**Kick-off: two-post vehicle lift for independent workshops**

Small garages want one lift for cars and light vans. We plan 400 a year, at a middle price where cost counts. Processes and suppliers are open.

**Load**
- 4,500 kg, shared equally by four lifting points.
- 1.5 times that, standing on its mechanical holds, without permanent set.

**Vehicles**
- Lifting points 1,000 to 1,400 mm apart across the vehicle and up to 1,800 mm along it. Their middle must be able to sit 250 mm behind the columns, so that the front doors open.
- Points as low as 150 mm above the floor, and frames 100 mm higher than the sills beside them.

**Lifting**
- At least 1,500 mm within 60 s, the two sides level within 25 mm.
- A mechanical hold from 500 mm upward, at steps of 125 mm or less. One hand at one column frees both sides with under 100 N.
- The arms swing freely at the floor. Once raised, they hold by themselves against 2 kN sideways at the pad.
- Lifting stops before a tall vehicle's roof is crushed.

**Space**
- Ceiling 4,100 mm, bay 4,200 mm wide.
- 2,600 mm clear between the columns at mirror height, and 3,100 mm clear under anything overhead.
- Nothing across the floor between the columns.
- Complete lift no heavier than 1,050 kg, for the installers' trailer.

**Site**
- 230 V single phase, fused at 20 A.
- Concrete slab; installers use 3/4 inch wedge anchors in 22 mm holes.
- Unheated workshop, -10 to 40 °C, with dust and wet floors.
- Fifteen lifts a working day for ten years.

## Design

**What the load does**

The vehicle weighs 44.1 kN. I rate the lift at 49 kN (4,990 kg) to leave a margin, so each column lifts 24.5 kN plus about 2.2 kN of carriage and arms: 26.7 kN. The proof load is 66.2 kN, or 16.6 kN a pad and 33.1 kN a column.

The hard case is tipping. With lifting points 1,000 mm apart and the arms fully out, the load on a column acts about 1.13 m in front of its section. At proof that is 33.1 × 1.13 = 37 kN·m.

**Lifting two sides level over a clear floor**

Two screws are the first candidate. At an efficiency near one third they need 53.4 kN × 1.5 m / 60 s / 0.33 = 4 kW at the shafts. With motor losses, that is too much for 20 A on one phase. Hydraulic cylinders need less, but must be kept level.

- A flow divider with a 3% error lets the sides drift 45 mm over 1,500 mm.
- An equalising rope able to hold one side, with a safety factor of five, is about 14 mm thick. Its sheaves of 20 diameters measure 280 mm, more than the 268 mm inside the column.
- A master and a slave cylinder in series need neither. The oil above the master's piston lifts the slave.

I take the last. The master has a 75 mm bore and a 45 mm rod, the slave a 60 mm bore: 75² − 45² = 60², so both rods rise alike. The oil crosses on top of the crossmember; the latch rope and the switch cord run inside it.

The rated load alone needs 49,000 N / 4,418 mm² = 111 bar. With carriages and friction I expect about 141 bar, still to be tested. Relief is at 180 bar. The slave circuit can then reach 180 × 75²/60² = 281 bar, which puts 226 MPa of hoop stress in the master's 5 mm wall. A full stroke takes 7.5 litres, 45 s at 10 l/min.

The price is that only oil ties the sides. If something holds the slave side up while lowering, the mechanic must let go of the lever, or the vehicle tips. That is too much to leave to a hand: before release, the master's return needs a valve that shuts by itself when the slave side stands nearly 25 mm above the master's, but never when it stands below, so that both can still settle on their dogs or come down to the floor. A spring-closed bypass re-levels the empty carriages.

**Columns turned toward the car**

For the doors, the car stands back, so the front arms are short and the rear arms long. Square to the bay, the front arm pin would be 970 mm from points set 1,000 mm apart, and a 1,016 mm arm would reach only 302 mm forward. Turning the columns 30 degrees brings that pin to 858 mm, and the arm reaches 544 mm. It costs some width, but 2,946 mm remains between the columns.

Each column is an open stepped channel of 6 mm S355. At the latch openings its modulus is about 150 cm³, so the proof load gives about 250 MPa. The hand hole at the foot would be worse, at about 310 MPa, so two gussets stand beside it. Plate of 10 mm would be stiffer, but adds nearly 80 kg a column and takes the lift past 1,050 kg.

The carriage is a 130 mm square tube over the cylinder. Polyethylene glides 1,580 mm apart take 37 / 1.58 = 23 kN a level, 2 to 3 MPa on their flats. They are greased, and shimmed to suit each column as bent.

**Arms that reach far and lie low**

The rear arm reaches 998 to 1,558 mm, the front arm 635 to 1,016 mm. The outer tube is 140 × 80 × 9, the inner 120 × 60 × 10. A closed outer tube would have to end short of the pad. Instead it runs on for 100 mm as an open lip under the pad, which leaves 388 mm of overlap in a rear arm and 204 mm in a front one. The inner rear arm then sees 16.6 kN × 530 mm = 8.8 kN·m, about 190 MPa at its stop slot.

At the root, 16.6 kN × 1.558 m = 25.9 kN·m becomes 183 kN at each plate of a fork 141 mm apart. The 40 mm pin bends at about 300 MPa, so it is 42CrMo4.

**Pads for sills and frames**

A screwed pad needs 100 mm of travel and some 30 mm of engagement. With a 10 mm seat and 25 mm of floor clearance that makes 165 mm, too tall for a 150 mm sill. Two nested flip-up pads on one pin give 134, 179 and 256 mm. They stand 8 degrees past upright, so the load keeps them there.

**Arm locks**

At the floor a plunger meets the base plate and lifts a toothed rack off the arm's sector. As the carriage rises, a spring pulls the rack down into mesh. Teeth every 3 degrees have gabled ends that lead each other in. A 2 kN push puts 2 × 1.558 / 0.09 = 35 kN on the teeth, so rack and sector are 42CrMo4.

**Holding and stopping**

Fourteen steps, 100 mm apart, pass a sprung dog behind each column. The load presses the dog onto a sill, so it cannot be pulled out under load. One lever swings the power-side dog, and a 3 mm rope through the crossmember swings the other. The two springs need roughly 35 N at the knob, before friction.

A padded bar under the crossmember opens the motor circuit when a roof lifts it. The power carriage lifts the same bar 12 mm before the stroke ends. Velocity fuses shut if a feed line bursts.

**Making 400 a year**

That is too few for roll tooling or dies.

- Columns and the pack bracket are laser cut and folded, so each keeps one thickness and one bend radius.
- Bases, gussets, cheeks and dogs are laser-cut plate; the dogs' noses are hardened.
- Carriages, arms and crossmember are square and rectangular tube, sawn and welded. Pin bores are reamed after welding.
- Sectors and lock racks are investment cast, which gives the gabled teeth directly. Pads are cast in ductile iron.
- Pins, plungers and pulleys are turned; glides are sawn and milled.
- Covers are thermoformed ABS, with draft and radii.

Bought: power pack, valve block, honed tube, seals, fuses, fittings, switch, knobs and fasteners.

**Order of assembly**

1. Weld and coat the columns, carriages and arms.
2. Stand each cylinder on its base and join its lower oil lines through the hand hole.
3. Lower the carriage, with glides and arm locks, over the cylinder, and bolt the rod to its lid.
4. Fit dogs, springs and pulleys.
5. Bolt the crossmember to the column lips. It spaces the columns, which are then plumbed and anchored.
6. Fit arms and pads, power pack, lines and rope. Bleed, level and set the trip bolt.

**Check against the brief**

- 4,500 kg: not shown. The lift is rated 4,990 kg, but I estimate a first set already at 49 kN, so the carriage must be strengthened as below and then proof-loaded.
- No set at 1.5 times: missed. The carriage yields locally at weld toes and at the tube's lower corners. I estimate a set at a rear pad of 0.24 mm at 49 kN and 2.5 mm at 73.5 kN. At the latter, the lip's root and the strap's weld toe also pass yield. Before release, the carriage tube needs a thicker wall, and the lip and strap more section, until 66.2 kN leaves no set; that takes room around the cylinder and part of the 134 kg still in hand. The model still has the weaker tube, lip and strap, and lacks the valve in the master's return.
- Lifting points: met. At 1,000 mm across, the arms span 1,090 + 442 + 544 = 2,076 mm, and an 1,800 mm spread can sit up to 469 mm back.
- Point heights: met, 134 mm folded and 122 mm more with the high pad.
- Travel and time: met, 1,688 mm to the shut-off, 45 s for the full stroke.
- Level within 25 mm: missed when something holds the slave side up while lowering. How the valve in the master's return compares the two heights across a clear floor has still to be worked out. In free travel, bore tolerance gives about 3 mm and oil compression about 11 mm, to be tested. Heat adds 1,700 mm × 0.0007 = 1.2 mm a degree, so some 9 degrees of cooling since the last levelling take the sides past 25 mm: missed, unless someone opens the bypass first. A way to re-level at the floor without relying on a hand has to be worked out before release.
- Holds: met, every 100 mm from 350 to 1,650 mm. Release force to be tested.
- Arms free at the floor: met just after levelling, with 6.5 mm between rack and sector. Missed once the oil has warmed by 6.5 / 1.2 = 5 degrees, which floats the slave carriage up until its racks touch; the re-levelling must cure this too. The 2 kN hold is to be tested.
- Roof stop: provided; to be tested with the switch.
- Ceiling and bay: met, 3,694 mm high and 3,730 mm wide over the power pack.
- Clear width 2,946 mm, overhead 3,487 mm, floor clear: met.
- Mass: met, 916 kg.
- Supply: a 3 kW motor behind a 20 A fuse; starting to be tested.
- Anchors: met, seven 22 mm holes a base. The worst pull is about 23 kN at proof without help from the crossmember, so the slab must be checked.
- Climate and ten-year duty: to be tested, welds and seals above all.
- Middle price: not costed.

design.py (build123d, millimetres) builds the pieces and their assembly, and ends with product, the parts list, where each made piece names the folder of its shop programs. Its other words: bodies: what moves as one, the first standing still; joins: how the copies of a body hold; joints: a tree, each at 0 in the pose drawn; stops: copies that meet at the end of a range; couples: gears, screws, belts and cables; followers: pushed along until they touch; springs: their two ends; cables: drawn only; order: each copy with the way it comes from, and how far; show: about six seconds of the product at work; stands: false if it is held, hung or bolted down; mounted: what a wall, door or bench holds; carries: the load of its use; yearly: how many are made in a year; spec: the ratings, loads, sizes and flows of such a product. Part 1 of 3:

FILE: design.py
"""Two-post vehicle lift, 4,990 kg: clear floor, asymmetric, lifted directly by a master and a slave cylinder."""
from math import asin, atan2, cos, degrees, hypot, radians, sin, tan

from build123d import *


# Each column has its own frame: x toward the vehicle, z along the cylinder. Hand is 1 on the power side, -1 on the slave side.
HEIGHT, HALF_SPAN, TURN, TRAVEL, RATING, RELIEF = 3640, 1585, 30, 1700, 49000, 180
HANDS = (1, -1)
PORT, PORT_PITCH, PORT_DRILL, PORT_DEPTH, PORT_SPOT = 13.16, 1.337, 11.8, 12, (24, 2)  # G1/4 to ISO 1179-1, sealed on its spot face, instead of a taper thread
CLEAR = {6: 6.6, 8: 9, 10: 11, 12: 13.5, 16: 17.5}

# Base and column
BASE_T, FLOOR_HOLE = 20, 22  # holes for 3/4 inch wedge anchors
BASE = [(-88, -334), (175, -182), (175, 215), (-60, 290), (-215, 230), (-182, -15)]
ANCHORS = [(-70, -275), (30, -215), (-88, -150), (-160, 100), (-170, 195), (-60, 245), (30, 215)]
COLUMN_T, COLUMN_R, COLUMN_K = 6, 10, 0.43  # bent on the brake instead of roll formed
BACK, STEP, FRONT, BACK_W, WING_W, OPENING = -110, -30, 55, 170, 280, 144
WING_X, CAP_T = (STEP + FRONT) / 2, 6
TOP = HEIGHT - CAP_T
GUSSET, GUSSET_T, GUSSET_Y = (45, 420), 10, 55
HAND_HOLE, HAND_HOLE_Z = (92, 140), 106  # between the gussets; a spanner reaches the lower oil joints through it
BRACKET_W, BRACKET_H, BRACKET_D, BRACKET_T, BRACKET_R, BRACKET_Z = 220, 240, 32, 5, 5, 1285
PACK_BOLTS = (190, 150)

# Crossmember and shut-off bar
BEAM, BEAM_T, BEAM_X, TONGUE = 80, 6, 70, 260
END_PLATE, END_BRIDGE, END_WINDOW = (260, 130), 76, (64, 48)
END_BOLT, END_SLOT = (100, 105), 21  # the crossmember is bolted to the lips before the columns are anchored, and so spaces them
BEAM_Z, BEAM_HALF = TOP - BEAM / 2, HALF_SPAN - BEAM_X / cos(radians(TURN))
LUG_T, LUG_DROP, LUG_W, CAP_HOLE = 15, 45, 30, 30
BAR_D, BAR_T, BAR_FROM, BAR_PIVOT, BAR_END = 19, 1.5, -1386, 1360, 20
BAR_Z, GUIDE_X, GUIDE_T, GUIDE_W = TOP - BEAM - LUG_DROP, -1363, 6, 44
SLEEVE_D, SLEEVE_BORE, SLEEVE_L = 26, 18.2, 2100
SWITCH, SWITCH_X, SWITCH_SCREWS, SWITCH_GRIP = (50, 56, 66), -1418, 40, 24
SWITCH_CORD_X = SWITCH_X - SWITCH[0] / 4
TRIP_X, TRIP_EARLY, TRIP_LUG, TRIP_BOLT = 100, 12, (48, 40, 8), 30  # the power carriage lifts the bar by a set bolt before its travel ends
EXTENSION_W, EXTENSION_T, EXTENSION_ROOT = 22, 4, 40
EXTENSION_Z, TRIP_Z = BAR_Z + BAR_D / 2, BAR_Z - 3
JUNCTION, JUNCTION_AT, JUNCTION_SCREWS, EARTH_AT = (70, 70, 30), (-35, -45), 50, (35, -45)  # mains terminals, fuse and earth screw
CAP_TAPS = [(JUNCTION_AT[0] + x * JUNCTION_SCREWS / 2, JUNCTION_AT[1]) for x in (1, -1)] + [EARTH_AT]
CORD_HOLES, GROMMET = [(JUNCTION_AT[0], JUNCTION_AT[1] + y) for y in (-15, 15)], (20, 2)

# Cylinders: the master's annulus equals the slave's bore, 75^2 - 45^2 = 60^2
MASTER, SLAVE, ROD_D, BARREL_T, SLIP, PISTON_PLAY, ROD_PLAY, NOSE_PLAY = 75, 60, 45, 5, 0.3, 0.4, 0.4, 0.15
FOOT_D, FOOT_H, FOOT_STEP, OIL_D, OIL_R, PORT_REACH = 95, 28, 4, 7, 23, 30
EAR_X, EAR_W, EAR_T = 66, 36, 10
PISTON_BOSS, PISTON_H, PISTON_SPANNER = (36, 2), 30, (5, 8, 22)
PILOT, PILOT_PLAY, REGISTER, ROD_BOLT = (24, 10), 0.03, 12, 16
STUD, STUD_PITCH, STUD_RELIEF = (20, 20), 1.5, (17.5, 4)  # the slave's load hangs on the master's stud when the master rests on its latch first
# Grooves: depth across the diameter, width, and height of the lower side
PISTON_SEAL, PISTON_GUIDE = (15.5, 6.3, 6), (5, 9.7, 16.3)  # ISO 7425-1, ISO 10766
ROD_GUIDE, ROD_SEAL, WIPER, WIPER_LIP = (5, 5.6, 27), (10, 8, 35.5), (8, 5, 47.5), 50.5  # ISO 10766, ISO 5597, ISO 6195 A
RING_PLAY, RING_GAP = 0.2, 2  # the split guide rings stay free from -20 to 70 C
GLAND_D, GLAND_NOSE, GLAND_THREAD, GLAND_GROOVE, GLAND_FLANGE = 100, 28, (80, 14), (77, 4), 8
GLAND_H = GLAND_NOSE + GLAND_THREAD[1] + GLAND_GROOVE[1] + GLAND_FLANGE
GLAND_PITCH, GLAND_ROOM, GLAND_HOLE, SPANNER = 2, (50, 24), (6, 20.5), (6, 6, 66)
COLLAR_SOCKET, LEAD_IN, GALLERY, COLLAR_SEAT, SEAT_CHAMFER = 8, (1, 4), (81, 10), 82, 0.6
GALLERY_Z, WELD_ELBOW, ELBOW_SOCKET, BREATHER = COLLAR_SOCKET + LEAD_IN[1], 14, 6, (10, 1)
COLLAR_H, COLLAR_PORT = GALLERY_Z + GALLERY[1] + GLAND_THREAD[1] + GLAND_GROOVE[1], GALLERY_Z + GALLERY[1] / 2 - 2
OIL_WAY = (GLAND_D - GALLERY[0]) / 2 + 0.5
BARREL_Z = BASE_T + FOOT_H
PISTON_Z = BARREL_Z + FOOT_STEP
GLAND_Z = PISTON_Z + PISTON_H + TRAVEL
COLLAR_Z = GLAND_Z + GLAND_H - GLAND_FLANGE - COLLAR_H
ROD_L, ROD_TAP = TRAVEL + GLAND_H + 3, 40

# Carriage
TUBE, TUBE_T, TUBE_R, TUBE_Z, LID_T = 130, 8, 14, 50, 15  # the tube reaches down to the arm support's lower wall
TUBE_TOP = PISTON_Z + PISTON_H + ROD_L
WINDOW, WINDOW_R, WINDOW_Z = (64, 116), 12, 1742
STUB, STUB_T, STUB_R, STUB_L, GLIDE_Z, GLIDE_PLAY, GLIDE_H = 50, 8, 12, 52, (150, 1730), (1.5, 0.5), 150
SHIM_T, GLIDE_OFF = 3, 8  # a shim of 1 to 5 in its pocket suits each glide to the column as bent, and keeps it off the stub's weld
GLIDE = (FRONT - STEP - 2 * COLUMN_T - 2 * GLIDE_PLAY[0], (WING_W - TUBE) / 2 - COLUMN_T - GLIDE_PLAY[1] - GLIDE_OFF)
GLIDE_R, GLIDE_POCKET = 12, (STUB + 0.6, STUB_L + SHIM_T - GLIDE_OFF)
RACK_T, RACK_ROOT, RACK_TIP, RACK_LAND, RACK_PITCH, RACK_STEPS, RACK_Z = 20, 13, 33, 25, 100, 14, 105  # latch steps
SUPPORT, SUPPORT_T, SUPPORT_R, SUPPORT_L, SUPPORT_Z = (100, 120), 12, 15, 620, 42
PIN_X, PIN_Y, SUPPORT_TOP = (TUBE + SUPPORT[0]) / 2, 255, SUPPORT_Z + SUPPORT[1]
BUSH_D, BUSH_L, PIN_D, PIN_PLAY, BEVEL = 63, 122, 40, 0.4, 5  # bevels take the welds that are dressed flush
WING, WING_T, RIB, RIB_T, RIB_Y, APRON_T = (310, 110, 190), 15, (70, 165), 10, 42, 10
APRON_RUN = 9  # past the ribs onto the arm support's edge, where it is welded through: it holds the support against the arms' twist

# Arms: origin on the pin, x along the arm
PLATE_T, TOP_PLATE_T, ARM_Z, TOP_PLATE_Z = 15, 20, 25, SUPPORT_TOP + 1.5
BUSH_Z = TOP_PLATE_Z - BUSH_L  # the arm's top plate rests on the greased end of the bush, and the flag bolt only keeps the pin in
OUTER, OUTER_T, INNER, INNER_T, ARM_R, POST, POST_T = (140, 80), 9, (120, 60), 10, 13, 120, 10
INNER_Z = ARM_Z + OUTER_T + 0.4
ARM_ROOT, SWING = 78, (80, 210)  # angles between an arm and its support
REAR = dict(tube=850, stroke=560, strap=890, end=-1, pose=100)
FORE = dict(tube=487, stroke=381, strap=260, end=1, pose=121)
LIP, LIP_DROP, LIP_R = 100, 12, 10  # the outer tube runs on under the pad as an open channel, for a long overlap
STRAP_W, STRAP_T, STRAP_HOLE = 120, 10, 24  # under the outer tube, from its mouth back
ARM_GUSSET, ARM_GUSSET_Y, FLAG_T, FLAG_R, FLAG_BOLT = 55, 36, 8, 30, 44
HUB_R, STOP_R, STOP_HEAD = 55, 58, 16
PAD_GAP, TIP, TIP_MITRE, STOP_BACK, STOP_D, SLOT_W = 70, 110, 25, 30, 8, 11

TOOTH_ROOT, TOOTH_H, TOOTH_W, TOOTH_PITCH, TOOTH_GAP, GABLE, SECTOR_TEETH, LOCK_TEETH = 88, 4, (3.6, 1.1), 3, 0.8, 60, 53, 10
LOCK_T, LOCK_W, LOCK_END, LOCK_R, LOCK_SEAT, LOCK_LIFT, LOCK_PLAY = 20, 50, 194, 114, 22, 28, 0.5
LOCK_GUIDE_R, LOCK_GUIDE_D, LOCK_WASHER, KNOB = 174, 20, (24, 2), (32, 29, 14.5)
PLUNGER_D, PLUNGER_TAIL, PLUNGER_STUD, PLUNGER_RELIEF, PLUNGER_HEAD, PLUNGER_BODY = 24, 14, 8, (6, 3), (24, 4), (17, 20)
PLUNGER_FLATS, TOMMY_D, TOMMY_Z = 21, 5, 179  # a spanner tightens the foot while a bar through the rack's seat holds the plunger
LOCK_Z, PLUNGER_STEP_Z = SUPPORT_TOP + LOCK_LIFT, SUPPORT_Z + SUPPORT_T + LOCK_LIFT + 2
LOCK_GUIDE_L = LOCK_Z + LOCK_T - SUPPORT_Z + 1
LOCK_SPRING = dict(wire=1.6, outer=21, active_coils=6, free_length=58, fitted_length=SUPPORT_Z - BASE_T - PLUNGER_HEAD[1])

# Flip-up pads: origin on their pin
SEAT, SEAT_T, STEM_D, STEM_L, BOSS_D, BOSS_H, BOSS_WELD = (-55, 125), 10, 30, 58, 40, 38, 4
PAD_W, PAD_H, PAD_FROM, PAD_WALL, PAD_SKIN, PAD_DRAFT, PAD_FLIP, PAD_PIN = 100, 30, 27, 12, 8, 1.5, 98, (16, 106)
HIGH, LOW = dict(length=140, ears=(21, 34)), dict(length=62, ears=(35.5, 50))
PAD_AXIS, HEEL, EAR_FACES = SEAT_T + PAD_H / 2, 14.5, (95.5, 28)
CLIP, SMALL_CLIP, PIN_END = (12, 23, 1.3), (10, 20, 1.2), 3.5  # DIN 6799: groove, outside, thickness
CLIP_GROOVE, SMALL_GROOVE = [(d, t + 0.05) for d, _, t in (CLIP, SMALL_CLIP)]

# Latch: origin on the dog's pin
DOG_X, DOG_Z, DOG_T, DOG_SWING, DOG_PIN = -135, 1700, 20, 40, (18, 62)
NOSE, NOSE_LAND, DOG_UNDER, DOG_HEEL = (53, 55), 6, -20, -44  # the nose stands high, and so leaves the steps in the first half of the swing
TAIL, HANDLE_DIP, HANDLE_D, HANDLE_L, HANDLE_THREAD = 70, 10, 12, 125, 28
HANDLE_DEPTH, HANDLE_STUD = 15, [(6, 3), (8, 11)]
ANCHOR_AT, ANCHOR_PIN, ANCHOR_GROOVE, CABLE_Y = (-30, 42), (12, 88), (8, 4), 34
ROPE, ROPE_STUD, ROPE_STUD_OUT = 3, (6, 50), 16  # its nuts set the rope so that both dogs let go
CHEEK_T, CHEEK_GAP, CHEEK, CHEEK_BOSS, SILL = 15, 22, (-8, -128, 142), 22, (15, 60)
AXLE_X, AXLE_Z, POST_Z, AXLE_D, AXLE_L, AXLE_THREAD = 7, 75, 125, 10, 16, 13  # ISO 7379
LARGE, SMALL, PULLEY_W, PULLEY_GROOVE = 70, 50, AXLE_L - 0.4, (4, 4)
KEEPER, KEEPER_GAP = (6, 30), 1  # pins, and the ends of the pulleys' slots, stand closer to the rims than the rope is thick
DOG_SLOT, PULLEY_SLOT = 74, (19, 64)
SPRING_RUN = Vector(AXLE_X - ANCHOR_AT[0], 0, POST_Z - ANCHOR_AT[1])
WIRE = 1.6
HOOKS = (ANCHOR_GROOVE[0] + WIRE) / 2, (AXLE_D + WIRE) / 2  # the hooks lie round the anchor pin's groove and round the post
LATCH_SPRING = dict(wire=WIRE, outer=14, active_coils=32, free_length=75, fitted_length=SPRING_RUN.length + sum(HOOKS))
COVER, COVER_TOP, COVER_D, COVER_T, COVER_R, COVER_Z = (380, 136), (260, 120), 115, 2.1, 10, 1690
COVER_FLANGE, COVER_SCREWS, COVER_SLOT, WASHER = (420, 148), (402, 80), (-55, 130, 16), (12, 1.6)

# Oil lines, 10 x 1.5 steel tube in cutting-ring fittings ISO 8434-1 10L
LINE_D, LINE_T, LINE_R, LINE_X, LINE_Y, LINE_OFF, OUTLET_XY = 10, 1.5, 25, -92, 30, 12, 44
FITTING_D, TUBE_NUT, SOCKET_AT, SOCKET = 16, 19, 15, 15
FOOT_PORT_Z, COLLAR_PORT_Z, TEE_Z, ELBOW_Z = BASE_T + FOOT_H / 2, COLLAR_Z + COLLAR_PORT, 115, HEIGHT + 34
BLOCK, BLOCK_Z, BLOCK_SCREWS, BLOCK_SCREW_Z = (54, 120, 70), 535, (0, 40), 25
SPOOL_X, SPOOL_Z, INLET_Z, FEED_PORT = -42, -14, 8, (-24, -6)
PACK_X, PACK_PORT = -222, (-160, 62, 1135)
CLAMP, CLAMP_SCREW, CLAMP_Z, BEAM_CLAMPS, BEAM_LINE_Y = (24, 36, 16), 17, (1100, 2200, 2950), (-550, 550), 5
CLAMP_SLIT = 1.5  # still open when the screw has drawn the clamp tight on its line
CORD_AT, CORD_HOLE, CORD_Y, CORD_OFF, CORD_SCREW = (-50, 1455), 16, -60, 7, 14
CORD_Z = CLAMP_Z[1:]


def polar(r, angle):
    return r * cos(radians(angle)), r * sin(radians(angle))


def column_at(hand):
    return Location((-hand * HALF_SPAN, 0, 0), (0, 0, -TURN if hand > 0 else 180 + TURN))


def point(place, *xyz):
    return (place * Pos(*xyz)).position


def way(place, *xyz):
    return point(place, *xyz) - place.position


UP = (Align.CENTER, Align.CENTER, Align.MIN)
DOWN = (Align.CENTER, Align.CENTER, Align.MAX)
RISER = point(column_at(1), LINE_X, LINE_Y, 0)
CABLE_X = DOG_X + AXLE_X + LARGE / 2 - PULLEY_GROOVE[1] + ROPE / 2
CABLE = point(column_at(1), CABLE_X, -CABLE_Y, 0)
SHEAVE = Vector(CABLE.X + SMALL / 2 - PULLEY_GROOVE[1] + ROPE / 2, CABLE.Y, TOP - LUG_DROP)
FOOT_REACH, FOOT_ANGLE = hypot(LINE_X, LINE_Y), degrees(atan2(-LINE_Y, LINE_X))
FOOT_STUD = FOOT_REACH - FOOT_D / 2 + PORT_SPOT[1]
TRIP_AT = point(column_at(1), TRIP_X, 0, EXTENSION_Z)
EXTENSION_X = GUIDE_X + 20
BAR_SWING = degrees(asin((LUG_DROP - BAR_D / 2 - EXTENSION_T) / (BAR_PIVOT - EXTENSION_X)))


def turned(*steps, bore=0, chamfers=(0, 0)):
    """A round piece along z from its steps, each (diameter, length); chamfers at its lower and upper end."""
    with BuildPart() as part:
        z = 0
        for d, length in steps:
            with Locations((0, 0, z)):
                Cylinder(d / 2, length, align=UP)
            z += length
        for end, size in zip((0, -1), chamfers):
            if size:
                chamfer(faces().sort_by(Axis.Z)[end].edges(), size)
        if bore:
            Hole(bore / 2)
    return part.part


def box_tube(plane, size, wall, r, length):
    with BuildPart() as part:
        with BuildSketch(plane):
            RectangleRounded(*size, r)
            RectangleRounded(size[0] - 2 * wall, size[1] - 2 * wall, r - wall, mode=Mode.SUBTRACT)
        extrude(amount=length)
    return part.part


def web(size, t, toe=8):
    """A gusset in the xz plane, its square corner on the origin."""
    with BuildPart() as part:
        with BuildSketch(Plane.XZ):
            Polygon((0, 0), (size[0], 0), (size[0], toe), (toe, size[1]), (0, size[1]), align=None)
        extrude(amount=t / 2, both=True)
    return part.part


# ---- Columns

def make_base():
    with BuildPart() as part:
        with BuildSketch():
            Polygon(*BASE, align=None)
            fillet(vertices(), 20)
            with Locations(*ANCHORS):
                Circle(FLOOR_HOLE / 2, mode=Mode.SUBTRACT)
            with Locations((EAR_X, 0)):
                Circle(12 / 2, mode=Mode.SUBTRACT)
        extrude(amount=BASE_T / 2, both=True)
    return part.part


def column_midline():
    h = COLUMN_T / 2
    half = [(FRONT - h, OPENING / 2), (FRONT - h, WING_W / 2 - h), (STEP + h, WING_W / 2 - h), (STEP + h, BACK_W / 2 - h), (BACK + h, BACK_W / 2 - h)]
    return [(x, -y) for x, y in half] + half[::-1]


def column_openings(hand):
    """What is cut out of the column's back, as y and z."""
    with BuildSketch() as sketch:
        with Locations((0, DOG_Z + DOG_UNDER - 1)):
            Rectangle(CHEEK_GAP, DOG_SLOT - DOG_UNDER + 1, align=(Align.CENTER, Align.MIN))
        with Locations((-hand * CABLE_Y, DOG_Z + hand * AXLE_Z)):
            RectangleRounded(*PULLEY_SLOT, 1)
        with Locations((0, HAND_HOLE_Z)):
            RectangleRounded(*HAND_HOLE, 12)
    return sketch.sketch


COVER_HOLES = [(y * COVER_SCREWS[1] / 2, COVER_Z + z * COVER_SCREWS[0] / 2) for y in (-1, 1) for z in (-1, 1)]
BLOCK_HOLES = [(y, BLOCK_Z + BLOCK_SCREW_Z) for y in BLOCK_SCREWS]


def column_taps(hand):
    return COVER_HOLES + [(hand * (LINE_Y + CLAMP_SCREW), z) for z in CLAMP_Z] + (BLOCK_HOLES + [(CORD_Y + CORD_SCREW, z) for z in CORD_Z]) * (hand > 0)


def make_column(hand):
    with BuildPart() as part:
        with BuildSketch():
            with BuildLine():
                FilletPolyline(*column_midline(), radius=COLUMN_R + COLUMN_T / 2)
            trace(line_width=COLUMN_T)
        extrude(amount=TOP - BASE_T)
        with BuildSketch(Plane.YZ.offset(BACK)):
            with Locations((0, -BASE_T)):
                add(column_openings(hand))
            with Locations(*[(y, z - BASE_T) for y, z in column_taps(hand)]):
                Circle(6 / 2)
            if hand > 0:
                with Locations((CORD_AT[0], CORD_AT[1] - BASE_T)):
                    Circle(CORD_HOLE / 2)
        extrude(amount=COLUMN_T, mode=Mode.SUBTRACT)
        with Locations(*[Location((FRONT, side * END_BOLT[0], TOP - BASE_T - END_BOLT[1]), (0, 90, 0)) for side in (1, -1)]):
            Hole(CLEAR[12] / 2, COLUMN_T)
    return part.part


def make_foot_gusset():
    return web(GUSSET, GUSSET_T)


def make_pack_bracket():
    h = BRACKET_T / 2
    with BuildPart() as part:
        with BuildSketch(Plane.XZ):
            with BuildLine():
                FilletPolyline((BRACKET_D, h - BRACKET_H / 2), (h, h - BRACKET_H / 2), (h, BRACKET_H / 2 - h), (BRACKET_D, BRACKET_H / 2 - h), radius=BRACKET_R + h)
            trace(line_width=BRACKET_T)
        extrude(amount=BRACKET_W / 2, both=True)
        with Locations(Plane.YZ), GridLocations(*PACK_BOLTS, 2, 2):
            Hole(CLEAR[8] / 2)
    return part.part


# ---- Crossmember and shut-off bar

def make_beam():
    slant = BEAM * tan(radians(TURN))
    with BuildPart() as part:
        add(box_tube(Plane.YZ.offset(-HALF_SPAN), (BEAM, BEAM), BEAM_T, 2 * BEAM_T, 2 * HALF_SPAN))
        with BuildSketch():
            Polygon((-BEAM_HALF - slant, -BEAM), (BEAM_HALF + slant, -BEAM), (BEAM_HALF - slant, BEAM), (slant - BEAM_HALF, BEAM), align=None)
        extrude(amount=BEAM, both=True, mode=Mode.INTERSECT)
        with Locations(*[(x, BEAM_LINE_Y + CLAMP_SCREW, BEAM / 2) for x in BEAM_CLAMPS], *[(SWITCH_X, y * SWITCH_SCREWS / 2, -BEAM / 2) for y in (-1, 1)]):
            Hole(6 / 2, BEAM_T)
        with Locations((SWITCH_CORD_X, 0, -BEAM / 2)):
            Hole(CORD_HOLE / 2, BEAM_T)
    return part.part


def make_end_plate():
    with BuildPart() as part:
        with BuildSketch(Plane.YZ):
            Rectangle(*END_PLATE, align=(Align.CENTER, Align.MAX))
            with Locations((0, -END_BRIDGE)):
                RectangleRounded(OPENING, END_PLATE[1], 5, align=(Align.CENTER, Align.MAX), mode=Mode.SUBTRACT)
            with Locations(*[(side * END_BOLT[0], -END_BOLT[1]) for side in (1, -1)]):
                SlotOverall(END_SLOT, CLEAR[12], mode=Mode.SUBTRACT)
            with Locations((BEAM_X * tan(radians(TURN)), -BEAM / 2)):
                RectangleRounded(*END_WINDOW, 10, mode=Mode.SUBTRACT)
        extrude(amount=(BEAM_X - FRONT) / 2, both=True)
    return part.part

def make_beam_cap():
    with BuildPart() as part:
        with BuildSketch():
            with Locations((STEP, 0)):
                RectangleRounded(BEAM_X - CAP_T - STEP, WING_W, COLUMN_R + COLUMN_T, align=(Align.MIN, Align.CENTER))
            with Locations(((BACK + WING_X) / 2, 0)):
                RectangleRounded(WING_X - BACK, BACK_W, COLUMN_R + COLUMN_T)
            Rectangle(TONGUE, BEAM - 4 * BEAM_T, rotation=TURN, align=(Align.MIN, Align.CENTER))
            with Locations((LINE_X + CAP_HOLE / 6, LINE_Y)):
                Circle(CAP_HOLE / 2, mode=Mode.SUBTRACT)
            with Locations(*CORD_HOLES):
                Circle(CORD_HOLE / 2, mode=Mode.SUBTRACT)
            with Locations(*CAP_TAPS):
                Circle(6 / 2, mode=Mode.SUBTRACT)
        extrude(amount=CAP_T / 2, both=True)
    return part.part

def keeper_reach(pulley):
    return pulley / 2 + KEEPER_GAP + KEEPER[0] / 2


def make_lug():
    with BuildPart() as part:
        with BuildSketch(Plane.XZ):
            Rectangle(LUG_W, LUG_DROP, align=(Align.CENTER, Align.MIN))
            Circle(LUG_W / 2)
            Circle(8 / 2, mode=Mode.SUBTRACT)
            with Locations((0, keeper_reach(SMALL))):
                Circle(KEEPER[0] / 2, mode=Mode.SUBTRACT)
        extrude(amount=LUG_T / 2, both=True)
    return part.part


def make_bar_guide():
    with BuildPart() as part:
        with BuildSketch(Plane.YZ):
            Rectangle(GUIDE_W, LUG_DROP, align=(Align.CENTER, Align.MIN))
            Circle(GUIDE_W / 2)
            SlotCenterPoint((0, LUG_DROP), (0, 0.5), BAR_D + 1, mode=Mode.SUBTRACT)
        extrude(amount=GUIDE_T / 2, both=True)
    return part.part


def make_bar():
    with BuildPart() as part:
        with BuildSketch(Plane.YZ.offset(BAR_END)):
            Circle(BAR_D / 2)
            Circle(BAR_D / 2 - BAR_T, mode=Mode.SUBTRACT)
        extrude(amount=BAR_FROM - BAR_PIVOT - BAR_END)
        with Locations(Plane.XZ):
            Hole((AXLE_D + 0.2) / 2)
    return part.part


def make_bar_extension():
    """From the bar, round its guide and the switch, to the trip bolt on the origin."""
    root, half = EXTENSION_X - TRIP_AT.X, EXTENSION_W / 2
    end, across = root + EXTENSION_ROOT, BAR_D / 2 - TRIP_AT.Y
    with BuildPart() as part:
        with BuildSketch():
            Polygon((-half, -half), (end, -half), (end, across), (root, across), (root, half), (-half, half), align=None)
            fillet([v for v in vertices() if v.Y < across - 1], 8)
            Circle(CLEAR[8] / 2, mode=Mode.SUBTRACT)
        extrude(amount=EXTENSION_T)
    return part.part


def make_sleeve():
    return turned((SLEEVE_D, SLEEVE_L), bore=SLEEVE_BORE)


# ---- Cylinders

def make_foot(bore):
    with BuildPart() as part:
        add(turned((FOOT_D, FOOT_H), (bore - SLIP, FOOT_STEP)))
        with Locations(Location((FOOT_D / 2, 0, FOOT_H / 2), (0, 90, 0))):
            Hole(PORT_SPOT[0] / 2, PORT_SPOT[1])
            Hole(PORT / 2, PORT_SPOT[1] + PORT_DEPTH + 3)
            Hole(PORT_DRILL / 2, PORT_REACH)
        with Locations((OIL_R, 0, FOOT_H + FOOT_STEP)):
            Hole(OIL_D / 2, FOOT_H / 2 + FOOT_STEP)
    return part.part


def make_foot_ear():
    with BuildPart() as part:
        with BuildSketch():
            SlotCenterPoint((EAR_X / 2, 0), (EAR_X, 0), EAR_W)
            Circle(FOOT_D / 2, mode=Mode.SUBTRACT)
            with Locations((EAR_X, 0)):
                Circle(CLEAR[12] / 2, mode=Mode.SUBTRACT)
        extrude(amount=EAR_T)
    return part.part


def make_barrel(bore):  # honed tube, bought cut to length, as the shop cannot hone so deep a bore
    return turned((bore + 2 * BARREL_T, COLLAR_Z + COLLAR_SOCKET - BARREL_Z), bore=bore)


def make_collar(bore):  # welded on over a mandrel in the honed bore, it carries the gland's thread, as the barrel is too long for the lathe
    with BuildPart() as part:
        add(turned((GLAND_D, COLLAR_H), bore=bore))
        Cylinder(bore / 2 + BARREL_T + SLIP, COLLAR_SOCKET, align=UP, mode=Mode.SUBTRACT)
        with Locations((0, 0, COLLAR_SOCKET)):
            Cone(bore / 2, bore / 2 + LEAD_IN[0], LEAD_IN[1], align=UP, mode=Mode.SUBTRACT)
        with Locations((0, 0, GALLERY_Z)):
            add(turned(GALLERY, GLAND_THREAD, (COLLAR_SEAT, GLAND_GROOVE[1])), mode=Mode.SUBTRACT)
        chamfer(faces().sort_by(Axis.Z)[-1].inner_wires()[0].edges(), SEAT_CHAMFER)
        with Locations(Location((GLAND_D / 2, 0, COLLAR_PORT), (0, 90, 0))):
            if bore == MASTER:  # the elbow's socket, and an oil way into the gallery
                CounterBoreHole(OIL_D / 2, WELD_ELBOW / 2, ELBOW_SOCKET, OIL_WAY)
                with Locations((0, 0, -ELBOW_SOCKET)):
                    Cone(0, WELD_ELBOW / 2, 0.3 * WELD_ELBOW, align=DOWN, mode=Mode.SUBTRACT)
            else:
                Hole(BREATHER[0] / 2, GLAND_D / 2)
    return part.part


def make_gland(bore):
    """Its nose is centred by the honed bore and stops the piston; oil or air leaves along the rod and through the cross hole."""
    with BuildPart() as part:
        add(turned((bore - NOSE_PLAY, GLAND_NOSE), GLAND_THREAD, GLAND_GROOVE, (GLAND_D, GLAND_FLANGE), bore=ROD_D + ROD_PLAY, chamfers=(1, 1)))
        add(turned(GLAND_ROOM), mode=Mode.SUBTRACT)
        for deeper, width, z in (ROD_GUIDE, ROD_SEAL, WIPER):
            with Locations((0, 0, z)):
                Cylinder((ROD_D + deeper) / 2, width, align=UP, mode=Mode.SUBTRACT)
        with Locations((0, 0, GLAND_H)):
            Hole(WIPER_LIP / 2, GLAND_H - WIPER[2])
            with PolarLocations(SPANNER[2] / 2, 2):
                Hole(SPANNER[0] / 2, SPANNER[1])
        with Locations(Location((0, 0, GLAND_HOLE[1]), (0, 90, 0))):
            Hole(GLAND_HOLE[0] / 2)
    return part.part


def make_piston(bore):
    with BuildPart() as part:
        add(turned(PISTON_BOSS, (bore - PISTON_PLAY, PISTON_H - PISTON_BOSS[1]), (PILOT[0] - PILOT_PLAY, PILOT[1]), STUD_RELIEF, STUD, chamfers=(0, 1.5)))
        chamfer(edges().filter_by_position(Axis.Z, PISTON_H, PISTON_H).sort_by(SortBy.RADIUS)[-1], 1)
        for deeper, width, z in (PISTON_SEAL, PISTON_GUIDE):
            with Locations((0, 0, z)):
                add(turned((bore, width), bore=bore - deeper), mode=Mode.SUBTRACT)
        with Locations(Rot(180, 0, 0)), PolarLocations(PISTON_SPANNER[2] / 2, 2):
            Hole(PISTON_SPANNER[0] / 2, PISTON_SPANNER[1])
    return part.part


def make_rod():  # chromed bar, led into its seals over a fitting sleeve; too long for the lathe, so its ends are milled square, reamed and tapped
    with BuildPart() as part:
        Cylinder(ROD_D / 2, ROD_L)
        with Locations((0, 0, ROD_L / 2)):
            Hole(ROD_BOLT / 2, ROD_TAP)
            Hole((ROD_BOLT - 2) / 2, ROD_TAP + 6)
        with Locations(Location((0, 0, -ROD_L / 2), (180, 0, 0))):
            Hole(STUD[0] / 2, ROD_TAP)
            Hole((STUD[0] - STUD_PITCH) / 2, ROD_TAP + 6)
            Hole(PILOT[0] / 2, REGISTER)  # centres the piston
            with Locations((0, 0, -REGISTER)):
                Cone(0, PILOT[0] / 2, 0.3 * PILOT[0], align=DOWN, mode=Mode.SUBTRACT)
    return part.part


# ---- Oil lines

LINE_BOTTOM, LINE_TOP, DELIVERY_Y, FEED_JOG = 36, TOP + LINE_OFF, 130, (95, 150)
BLOCK_PORT_Z = BLOCK_Z - BLOCK[2] / 2 - SOCKET_AT
DELIVERY = [Vector(PACK_PORT) + (0, SOCKET_AT, 0), (PACK_PORT[0], DELIVERY_Y, PACK_PORT[2]), (BACK + SPOOL_X, DELIVERY_Y, BLOCK_Z + INLET_Z), (BACK + SPOOL_X, BLOCK[1] / 2 + SOCKET_AT, BLOCK_Z + INLET_Z)]
FEED = [(LINE_X, -LINE_Y, FOOT_PORT_Z + SOCKET_AT), (LINE_X, -LINE_Y, FEED_JOG[0]), *[(BACK + FEED_PORT[0], FEED_PORT[1], z) for z in (FEED_JOG[1], BLOCK_PORT_Z)]]
BYPASS = [(LINE_X - SOCKET_AT, LINE_Y, TEE_Z), (BACK + SPOOL_X, LINE_Y, TEE_Z), (BACK + SPOOL_X, LINE_Y, BLOCK_PORT_Z)]
OUTLET = [(-OUTLET_XY, OUTLET_XY, COLLAR_PORT_Z - SOCKET_AT), (-OUTLET_XY, OUTLET_XY, LINE_BOTTOM), (LINE_X, LINE_Y, LINE_BOTTOM), (LINE_X, LINE_Y, TEE_Z - SOCKET_AT)]
OVERHEAD_WAY = (Vector(TONGUE - HALF_SPAN, BEAM_LINE_Y) - RISER).normalized()
OVERHEAD = [*[RISER + Vector(0, 0, ELBOW_Z) + OVERHEAD_WAY * run for run in (SOCKET_AT, 90)], (TONGUE - HALF_SPAN, BEAM_LINE_Y, LINE_TOP)]
OVERHEAD += [(-x, y, z) for x, y, z in OVERHEAD[::-1]]
MASTER_RISER_L, SLAVE_RISER_L = (ELBOW_Z - z - 2 * SOCKET_AT for z in (TEE_Z, FOOT_PORT_Z))


def make_line(corners):
    with BuildPart() as part:
        with BuildLine() as path:
            if corners is OUTLET:
                a, b = (Vector(p) + (0, 0, LINE_R) for p in corners[1:3])
                Line(corners[0], a), TangentArc(a, b, tangent=(0, 0, -1)), Line(b, corners[3])
            else:
                FilletPolyline(*corners, radius=LINE_R)
        with BuildSketch(Plane(corners[0], z_dir=Vector(corners[1]) - Vector(corners[0]))):
            Circle(LINE_D / 2)
            Circle(LINE_D / 2 - LINE_T, mode=Mode.SUBTRACT)
        sweep(path=path.wire())
    return part.part


def make_straight_line(length):
    return turned((LINE_D, length), bore=LINE_D - 2 * LINE_T)


# ---- Carriage

def make_carriage_tube():
    with BuildPart() as part:
        add(box_tube(Plane.XY, (TUBE, TUBE), TUBE_T, TUBE_R, TUBE_TOP - TUBE_Z))
        with BuildSketch(Plane.YZ):
            with Locations((0, WINDOW_Z - TUBE_Z)):
                RectangleRounded(*WINDOW, WINDOW_R)
        extrude(amount=TUBE, mode=Mode.SUBTRACT)
    return part.part


def make_trip_lug():
    with BuildPart() as part:
        with BuildSketch():
            Rectangle(*TRIP_LUG[:2], align=(Align.MIN, Align.CENTER))
            fillet(vertices().group_by(Axis.X)[-1], 10)
        extrude(amount=-TRIP_LUG[2])
    return part.part


def make_carriage_lid():
    with BuildPart() as part:
        with BuildSketch():
            RectangleRounded(TUBE - TUBE_T, TUBE - TUBE_T, TUBE_R - TUBE_T / 2)
            Circle(CLEAR[16] / 2, mode=Mode.SUBTRACT)
        extrude(amount=LID_T)
    return part.part


def make_latch_rack():
    depth = RACK_TIP - RACK_ROOT
    with BuildPart() as part:
        with BuildSketch(Plane.XZ):
            Rectangle(RACK_ROOT, (RACK_STEPS - 1) * RACK_PITCH + RACK_LAND + depth, align=(Align.MAX, Align.MIN))
            with Locations(*[(-RACK_ROOT, k * RACK_PITCH) for k in range(RACK_STEPS)]):
                Polygon((0, 0), (0, RACK_LAND + depth), (-depth, RACK_LAND), (-depth, 0), align=None)
        extrude(amount=RACK_T / 2, both=True)
    return part.part


def make_glide_stub():
    return box_tube(Plane.XY, (STUB, STUB), STUB_T, STUB_R, STUB_L)


def make_glide_shim():
    with BuildPart() as part:
        with BuildSketch():
            RectangleRounded(STUB, STUB, STUB_R)
        extrude(amount=SHIM_T)
    return part.part


def make_glide():
    with BuildPart() as part:
        with BuildSketch(Plane.XZ):
            with Locations((0, GLIDE[1] / 2)):
                RectangleRounded(*GLIDE, GLIDE_R)
        extrude(amount=GLIDE_H / 2, both=True)
        with BuildSketch():
            RectangleRounded(GLIDE_POCKET[0], GLIDE_POCKET[0], STUB_R)
        extrude(amount=GLIDE_POCKET[1], mode=Mode.SUBTRACT)
    return part.part


def make_arm_support():
    with BuildPart() as part:
        add(box_tube(Plane.XZ.offset(-SUPPORT_L / 2), SUPPORT, SUPPORT_T, SUPPORT_R, SUPPORT_L))
        for end in (1, -1):
            with Locations((0, end * PIN_Y)):
                Hole((BUSH_D + SLIP) / 2)
                with Locations(*[Rot(a, 0, 0) * Pos(0, 0, SUPPORT[1] / 2) for a in (0, 180)]):
                    Cone((BUSH_D + SLIP) / 2, (BUSH_D + SLIP) / 2 + BEVEL, BEVEL, align=DOWN, mode=Mode.SUBTRACT)
            with Locations((0, end * (PIN_Y - LOCK_R), SUPPORT[1] / 2)):
                CounterBoreHole((PLUNGER_TAIL + LOCK_PLAY) / 2, (PLUNGER_D + LOCK_PLAY) / 2, SUPPORT_T)
            with Locations((0, end * (PIN_Y - LOCK_GUIDE_R))):
                Hole((LOCK_GUIDE_D + SLIP) / 2)
            with Locations((0, end * (PIN_Y - STOP_R), -SUPPORT[1] / 2)):
                Hole(10 / 2, SUPPORT_T)
    return part.part


def make_pin_bush():
    return turned((BUSH_D, BUSH_L), bore=PIN_D)


def make_wing_gusset():
    foot, head, high = WING
    with BuildPart() as part:
        with BuildSketch(Plane.YZ):
            Polygon((-foot / 2, 0), (foot / 2, 0), (foot / 2, high / 3), (head / 2, high), (-head / 2, high), (-foot / 2, high / 3), align=None)
        extrude(amount=WING_T)
    return part.part


def make_rib():
    return web(RIB, RIB_T)


def make_apron():
    with BuildPart() as part:
        with BuildSketch():
            Rectangle(hypot(RIB[0] - 8, RIB[1] - 8) + APRON_RUN, 2 * (RIB_Y + RIB_T), align=(Align.MIN, Align.CENTER))
        extrude(amount=APRON_T)
    return part.part


# ---- Arms, arm locks and pads

def tooth(height):
    """Along x from its root. A gable on top leads it into mesh at any angle of the arm."""
    root, tip = (width / 2 for width in TOOTH_W)
    ridge = height - 0.5
    with BuildPart() as part:
        with BuildSketch():
            Polygon((-1, -root), (0, -root), (TOOTH_H, -tip), (TOOTH_H, tip), (0, root), (-1, root), align=None)
        extrude(amount=height)
        with BuildSketch(Plane.YZ):
            Polygon((-ridge / tan(radians(GABLE)), 0), (ridge / tan(radians(GABLE)), 0), (0, ridge), align=None)
        extrude(amount=2 * TOOTH_H, both=True, mode=Mode.INTERSECT)
    return part.part


def tooth_ring(r, count):
    return PolarLocations(r, count, -(count - 1) * TOOTH_PITCH / 2, count * TOOTH_PITCH)


def make_lock_sector():
    span = (SECTOR_TEETH + 1) * TOOTH_PITCH
    with BuildPart() as part:
        with BuildSketch(Plane.XZ.rotated((0, 0, -span / 2))):
            with Locations((HUB_R, 0)):
                Rectangle(TOOTH_ROOT - HUB_R, TOP_PLATE_T, align=(Align.MIN, Align.MIN))
            chamfer(vertices().group_by(Axis.X)[0], BEVEL)
        revolve(revolution_arc=span)
        with tooth_ring(TOOTH_ROOT, SECTOR_TEETH):
            add(tooth(TOP_PLATE_T))
    return part.part


def make_top_plate():
    half, end = POST / 2 + 5, ARM_ROOT + POST
    with BuildPart() as part:
        with BuildSketch():
            Circle(HUB_R)
            Polygon((0, -35), (ARM_ROOT, -half), (end, -half), (end, half), (ARM_ROOT, half), (0, 35), align=None)
            Circle(PIN_D / 2, mode=Mode.SUBTRACT)
            with Locations((FLAG_BOLT, 0)):
                Circle(8 / 2, mode=Mode.SUBTRACT)
        extrude(amount=TOP_PLATE_T / 2, both=True)
    return part.part


def make_bottom_plate():
    with BuildPart() as part:
        with BuildSketch():
            Circle(STOP_R)
            Polygon((0, -35), (ARM_ROOT, -OUTER[0] / 2), (ARM_ROOT, OUTER[0] / 2), (0, 35), align=None)
            SlotArc(Edge.make_circle(STOP_R, start_angle=SWING[0] + 0.4, end_angle=SWING[1] - 0.4), STOP_HEAD + 1, mode=Mode.SUBTRACT)  # ends the swing
            Circle(PIN_D / 2, mode=Mode.SUBTRACT)
        extrude(amount=PLATE_T / 2, both=True)
    return part.part


POST_H = TOP_PLATE_Z - ARM_Z - OUTER[1]


def make_arm_post():
    return box_tube(Plane.XY, (POST, POST), POST_T, SUPPORT_R, POST_H)


def make_arm_gusset():
    return web((ARM_GUSSET, POST_H + TOP_PLATE_T - 5), PLATE_T)


def make_outer_arm(arm):
    with BuildPart() as part:
        add(box_tube(Plane.YZ, OUTER, OUTER_T, ARM_R, arm["tube"] + LIP))
        with BuildSketch(Plane.XZ):
            with Locations((arm["tube"], OUTER[1] / 2 - LIP_DROP)):
                RectangleRounded(2 * LIP, 2 * LIP_DROP, LIP_R, align=(Align.MIN, Align.MIN))
        extrude(amount=OUTER[0], both=True, mode=Mode.SUBTRACT)
        with Locations((arm["tube"] - STOP_BACK, 0, -OUTER[1] / 2)):
            Hole(STOP_D / 2, OUTER_T)
    return part.part


def make_strap(arm):
    """Origin under the mouth; the hole takes the head of the arm's stop."""
    with BuildPart() as part:
        with BuildSketch():
            Rectangle(arm["strap"], STRAP_W, align=(Align.MAX, Align.CENTER))
            chamfer(vertices().group_by(Axis.X)[0], STRAP_W / 4)
            with Locations((-LIP - STOP_BACK, 0)):
                Circle(STRAP_HOLE / 2, mode=Mode.SUBTRACT)
        extrude(amount=-STRAP_T)
    return part.part


def inner_tail(arm):
    return 2 - arm["tube"] - PAD_GAP


def slot_ends(arm):
    """The centres of the stop slot's ends; the origin is under the pad."""
    play = (SLOT_W - STOP_D) / 2
    return -PAD_GAP - STOP_BACK - arm["stroke"] + play, -PAD_GAP - STOP_BACK - play


def make_inner_arm(arm):
    a, b = slot_ends(arm)
    with BuildPart() as part:
        add(box_tube(Plane.YZ.offset(inner_tail(arm)), INNER, INNER_T, ARM_R + 2, 2 * TIP - inner_tail(arm)))
        split(bisect_by=Plane((TIP, 0, 0), z_dir=(cos(radians(TIP_MITRE)), 0, -sin(radians(TIP_MITRE)))), keep=Keep.BOTTOM)
        Hole(STEM_D / 2)
        with BuildSketch(Plane.XY.offset(-INNER[1] / 2)):
            SlotCenterPoint(((a + b) / 2, 0), (b, 0), SLOT_W)
        extrude(amount=INNER_T, mode=Mode.SUBTRACT)
    return part.part


ARM_PIN_L = TOP_PLATE_Z + TOP_PLATE_T + FLAG_T + 4 - ARM_Z

def make_arm_pin():
    return turned((PIN_D - PIN_PLAY, ARM_PIN_L), chamfers=(2, 1))


def make_pin_flag():
    with BuildPart() as part:
        with BuildSketch():
            Circle(FLAG_R)
            SlotCenterPoint((FLAG_BOLT / 2, 0), (FLAG_BOLT, 0), 26)
            Circle(PIN_D / 2, mode=Mode.SUBTRACT)
            with Locations((FLAG_BOLT, 0)):
                Circle(CLEAR[8] / 2, mode=Mode.SUBTRACT)
        extrude(amount=FLAG_T)
    return part.part


def lock_rack_casting():
    root = TOOTH_ROOT + TOOTH_H + TOOTH_GAP
    with BuildPart() as part:
        with BuildSketch():
            with Locations((LOCK_END, 0)):
                Rectangle(LOCK_END - HUB_R, LOCK_W, align=(Align.MAX, Align.CENTER))
            fillet(vertices().group_by(Axis.X)[-1], 10)
            Circle(root, mode=Mode.SUBTRACT)
        extrude(amount=LOCK_T)
        with tooth_ring(root, LOCK_TEETH):
            add(Location((0, 0, LOCK_T), (0, 180, 0)) * tooth(LOCK_T))
    return part.part


def make_lock_rack():  # rises straight on its plunger and a guide pin instead of tilting
    with BuildPart() as part:
        add(lock_rack_casting())
        with Locations((LOCK_R, 0)):
            Hole(LOCK_SEAT / 2)
        with Locations((LOCK_GUIDE_R, 0)):
            Hole((LOCK_GUIDE_D + LOCK_PLAY) / 2)
    return part.part

def make_lock_guide():
    return turned((LOCK_GUIDE_D, LOCK_GUIDE_L))


PLUNGER = [(PLUNGER_STUD, 13), PLUNGER_RELIEF, (PLUNGER_TAIL, PLUNGER_STEP_Z - BASE_T - PLUNGER_BODY[1]), (PLUNGER_D, LOCK_Z - PLUNGER_STEP_Z), (LOCK_SEAT - 0.1, LOCK_T - 0.5), (PLUNGER_STUD, 14.5)]
PLUNGER_FOOT = [PLUNGER_HEAD, (PLUNGER_BODY[0], PLUNGER_BODY[1] - PLUNGER_HEAD[1])]


def make_plunger():
    with BuildPart() as part:
        add(turned(*PLUNGER, chamfers=(1, 1)))
        with Locations(Location((0, 0, TOMMY_Z), (90, 0, 0))):
            Hole(TOMMY_D / 2)
    return part.part


def make_plunger_foot():
    with BuildPart() as part:
        add(turned(*PLUNGER_FOOT, bore=PLUNGER_STUD))
        Box(PLUNGER_FLATS, 2 * PLUNGER_HEAD[0], PLUNGER_BODY[1], align=UP, mode=Mode.INTERSECT)
    return part.part


def make_spring(sizes):
    return turned((sizes["outer"], sizes["fitted_length"]), bore=sizes["outer"] - 2 * sizes["wire"])


def make_pad_seat():
    with BuildPart() as part:
        with BuildSketch():
            with Locations((sum(SEAT) / 2, 0)):
                RectangleRounded(SEAT[1] - SEAT[0], PAD_W, 10)
            Circle((BOSS_D + SLIP) / 2, mode=Mode.SUBTRACT)
        extrude(amount=SEAT_T)
    return part.part


def make_pad_stem():
    with BuildPart() as part:
        with Locations((0, 0, -STEM_L)):
            add(turned((STEM_D - SLIP, STEM_L), (BOSS_D, BOSS_H), chamfers=(1.5, 1)))
        chamfer(edges().filter_by_position(Axis.Z, 0, 0).sort_by(SortBy.RADIUS)[-1], BOSS_WELD)  # for the weld, which is dressed flush
        with Locations(Location((0, 0, PAD_AXIS), (90, 0, 0))):
            Hole(PAD_PIN[0] / 2)
    return part.part


def pad_casting(pad):
    """A tray with two ears; its end lies level when it stands just past upright."""
    r, (inner, outer), lean = PAD_H / 2, pad["ears"], radians(PAD_FLIP - 90)
    body = pad["length"] - PAD_FROM
    with BuildPart() as part:
        with BuildSketch(Plane.XY.offset(r)):
            with Locations((PAD_FROM, 0)):
                Rectangle(body, PAD_W, align=(Align.MIN, Align.CENTER))
            with GridLocations(0, inner + outer, 1, 2):
                Rectangle(2 * PAD_FROM, outer - inner)
            fillet(vertices().group_by(Axis.X)[-1], 10)
            fillet([v for v in vertices().group_by(Axis.X)[1] if abs(v.Y) < PAD_W / 2], 3)
        extrude(amount=-PAD_H, taper=PAD_DRAFT)
        if body > 4 * PAD_WALL:
            with BuildSketch(Plane.XY.offset(-r)):
                with Locations((PAD_FROM + body / 2, 0)):
                    RectangleRounded(body - 2 * PAD_WALL, PAD_W - 2 * PAD_WALL, 10)
            extrude(amount=PAD_H - PAD_SKIN, taper=3, mode=Mode.SUBTRACT)
            fillet(edges().filter_by_position(Axis.Z, r - PAD_SKIN - 0.1, r - PAD_SKIN + 0.1), 4)
        with BuildSketch(Plane.XZ):
            Circle(HEEL - 0.5)
            Polygon((0.5 - HEEL, 0), (0, 0.5 - HEEL), (PAD_FROM, -r), (pad["length"] - PAD_H * tan(lean), -r), (pad["length"], r), (-HEEL, r), align=None)
        extrude(amount=PAD_W, both=True, mode=Mode.INTERSECT)
    return part.part


def make_pad(pad):
    heels = Plane(Rot(0, PAD_FLIP - 180, 0)).offset(PAD_AXIS - SEAT_T)
    with BuildPart() as part:
        add(pad_casting(pad))
        split(bisect_by=heels, keep=Keep.BOTTOM)  # the heels land flat on the seat
        if pad is LOW:  # the clips bear on milled faces
            with BuildSketch(heels):
                Rectangle(PAD_W, 2 * PAD_W)
                Rectangle(PAD_W, EAR_FACES[0], mode=Mode.SUBTRACT)
            extrude(amount=-EAR_FACES[1], mode=Mode.SUBTRACT)
        with Locations(Plane.XZ):
            Hole(PAD_PIN[0] / 2)
    return part.part


def pin_steps(pin):
    d = pin[0] - 0.2
    return [(d, PIN_END), CLIP_GROOVE, (d, pin[1] - 2 * (PIN_END + CLIP_GROOVE[1])), CLIP_GROOVE, (d, PIN_END)]


def make_clipped_pin(pin):
    return turned(*pin_steps(pin), chamfers=(1, 1))


# ---- Latches

def make_cheek():
    rear, low, high = CHEEK
    with BuildPart() as part:
        with BuildSketch(Plane.XZ):
            with Locations((rear, low)):
                Rectangle(BACK - DOG_X - rear, high - low, align=(Align.MIN, Align.MIN))
            fillet(vertices().group_by(Axis.X)[0], 12)
            Circle(CHEEK_BOSS)
            Circle(DOG_PIN[0] / 2, mode=Mode.SUBTRACT)
            with Locations(*[(AXLE_X, z) for z in (-AXLE_Z, AXLE_Z, POST_Z)]):
                Circle(8 / 2, mode=Mode.SUBTRACT)
            with Locations((AXLE_X, -AXLE_Z - keeper_reach(LARGE))):
                Circle(KEEPER[0] / 2, mode=Mode.SUBTRACT)
        extrude(amount=CHEEK_T / 2, both=True)
    return part.part


def make_sill():
    with BuildPart() as part:
        Box(SILL[0], CHEEK_GAP, SILL[1], align=(Align.MAX, Align.CENTER, Align.MAX))
    return part.part


HANDLE = Rot(0, -90 - HANDLE_DIP, 0) * Pos(0, 0, TAIL)


def make_dog():
    """At rest it lies on the sill; pulled clear, its heel meets the sill's back."""
    wall = BACK - DOG_X
    tail = [(p.X, p.Z) for p in (point(HANDLE, side, 0, 0) for side in (13, -13))]
    heel = Vector(wall - SILL[0], DOG_HEEL).rotate(Axis.Z, -DOG_SWING)
    with BuildPart() as part:
        with BuildSketch(Plane.XZ):
            Polygon((NOSE[0], NOSE[1] - NOSE_LAND), NOSE, (ANCHOR_AT[0] - 12, NOSE[1]), *tail, (heel.X, heel.Y),
                    (heel.X + (DOG_UNDER - heel.Y) * tan(radians(DOG_SWING)), DOG_UNDER), (wall + 1, DOG_UNDER), align=None)
            fillet([v for v in vertices() if v.Y > NOSE[1] - 1 and v.X < 0], 8)
            Circle(DOG_PIN[0] / 2, mode=Mode.SUBTRACT)
            with Locations(ANCHOR_AT):
                Circle(ANCHOR_PIN[0] / 2, mode=Mode.SUBTRACT)
        extrude(amount=DOG_T / 2, both=True)
        with Locations(HANDLE):
            Hole(HANDLE_D / 2, HANDLE_DEPTH + 3)
            Hole(10.2 / 2, HANDLE_DEPTH + 9)
    return part.part


ANCHOR_D, ANCHOR_CLIP_Y = ANCHOR_PIN[0] - 0.1, DOG_T / 2 + 0.2
ANCHOR_END, ANCHOR_ARM = ANCHOR_PIN[1] / 2 - CABLE_Y, CABLE_Y - ANCHOR_CLIP_Y - SMALL_GROOVE[1]
ANCHOR = [(ANCHOR_D, ANCHOR_END + ANCHOR_ARM), SMALL_GROOVE, (ANCHOR_D, 2 * ANCHOR_CLIP_Y), SMALL_GROOVE,
          (ANCHOR_D, ANCHOR_ARM - ANCHOR_GROOVE[1] / 2), ANCHOR_GROOVE, (ANCHOR_D, ANCHOR_END - ANCHOR_GROOVE[1] / 2)]
HANDLE_ROD = HANDLE_L - sum(length for _, length in HANDLE_STUD)


def make_anchor_pin():
    with BuildPart() as part:
        add(turned(*ANCHOR, chamfers=(0.5, 0.5)))
        with Locations(Location((0, 0, ANCHOR_END), (0, 90, 0))):
            Hole(CLEAR[6] / 2)
    return part.part


def make_latch_spring():
    with BuildPart() as part:
        add(make_spring(LATCH_SPRING))
        for z, d in ((0, ANCHOR_D), (SPRING_RUN.length, AXLE_D)):  # the eyes of the hooks
            with Locations(Location((0, 0, HOOKS[0] + z), (90, 0, 0))):
                Hole(d / 2 + 0.03)
    return part.part


def make_handle():
    return turned((HANDLE_D, HANDLE_ROD), *HANDLE_STUD, chamfers=(1, 1))


def pulley_steps(d):
    rim = (PULLEY_W - PULLEY_GROOVE[0]) / 2
    return [(d, rim), (d - 2 * PULLEY_GROOVE[1], PULLEY_GROOVE[0]), (d, rim)]


def make_pulley(d):
    return turned(*pulley_steps(d), bore=AXLE_D + 0.2)


def cover_form(wall=0):
    """The inside of the latch cover, or with a wall its outside."""
    depth = COVER_D - COVER_T
    slopes = [(a - b) / 2 / depth for a, b in zip(COVER, COVER_TOP)]
    with BuildPart() as part:
        for z in (-2 * COVER_R, depth + wall):
            with BuildSketch(Plane.XY.offset(z)):
                Rectangle(*[size + 2 * (wall * hypot(1, slope) - z * slope) for size, slope in zip(COVER, slopes)])
        loft(ruled=True)
        fillet(edges().filter_by(lambda e: e.center().Z > 0), COVER_R + wall)
        split(bisect_by=Plane.XY)
    return part.part


def make_cover(slotted=False):
    with BuildPart() as part:
        Box(*COVER_FLANGE, COVER_T, align=UP)
        add(cover_form(COVER_T))
        add(cover_form(), mode=Mode.SUBTRACT)
        with GridLocations(*COVER_SCREWS, 2, 2):
            Hole(CLEAR[6] / 2)
        if slotted:
            with BuildSketch(Plane.XY.offset(COVER_D / 2)):
                with Locations((COVER_SLOT[0], 0)):
                    SlotOverall(*COVER_SLOT[1:])
            extrude(amount=COVER_D, mode=Mode.SUBTRACT)
    return part.part


# ---- Bought parts

HEX = {6: (10, 4), 8: (13, 5.3), 10: (16, 6.4), 12: (18, 7.5), 16: (24, 10)}


def make_bolt(d, length):
    with BuildPart() as part:
        with BuildSketch():
            RegularPolygon(HEX[d][0] / 2, 6, major_radius=False)
        extrude(amount=HEX[d][1])
        Cylinder(d / 2, length, align=DOWN)
    return part.part


def make_socket_screw(d, length, head, shoulder=0):
    """A cap screw; with a shoulder, ISO 7379."""
    with BuildPart() as part:
        Cylinder(head[0] / 2, head[1], align=UP)
        Cylinder(d / 2, shoulder + length, align=DOWN)
        if shoulder:
            Cylinder(AXLE_D / 2, shoulder, align=DOWN)
        with BuildSketch(Plane.XY.offset(head[1])):
            RegularPolygon(0.4 * d, 6, major_radius=False)
        extrude(amount=-head[1] / 2, mode=Mode.SUBTRACT)
    return part.part


def make_nut(d, height):
    with BuildPart() as part:
        with BuildSketch():
            RegularPolygon(HEX[d][0] / 2, 6, major_radius=False)
            Circle(d / 2, mode=Mode.SUBTRACT)
        extrude(amount=height)
    return part.part


def make_clip(groove, outside, t):
    with BuildPart() as part:
        with BuildSketch():
            Circle(outside / 2)
            Circle(groove / 2, mode=Mode.SUBTRACT)
            Rectangle(outside, 0.85 * groove, align=(Align.MIN, Align.CENTER), mode=Mode.SUBTRACT)
        extrude(amount=t)
    return part.part


def make_o_ring(bore, cord):
    with BuildPart() as part:
        Torus((bore + cord) / 2, cord / 2)
    return part.part


def lip_ring(*section):
    """A seal as it is moulded, from the corners of its section, each (diameter, height)."""
    with BuildPart() as part:
        with BuildSketch(Plane.XZ):
            Polygon(*[(d / 2, z) for d, z in section], align=None)
        revolve()
    return part.part


def make_piston_seal(bore):
    root, crest = bore - PISTON_SEAL[0], bore + 2
    return lip_ring((root + 4, 0.5), (crest - 4, 0.5), (crest, 2.5), (crest, 3.8), (crest - 4, 5.8), (root + 4, 5.8), (root, 3.8), (root, 2.5))
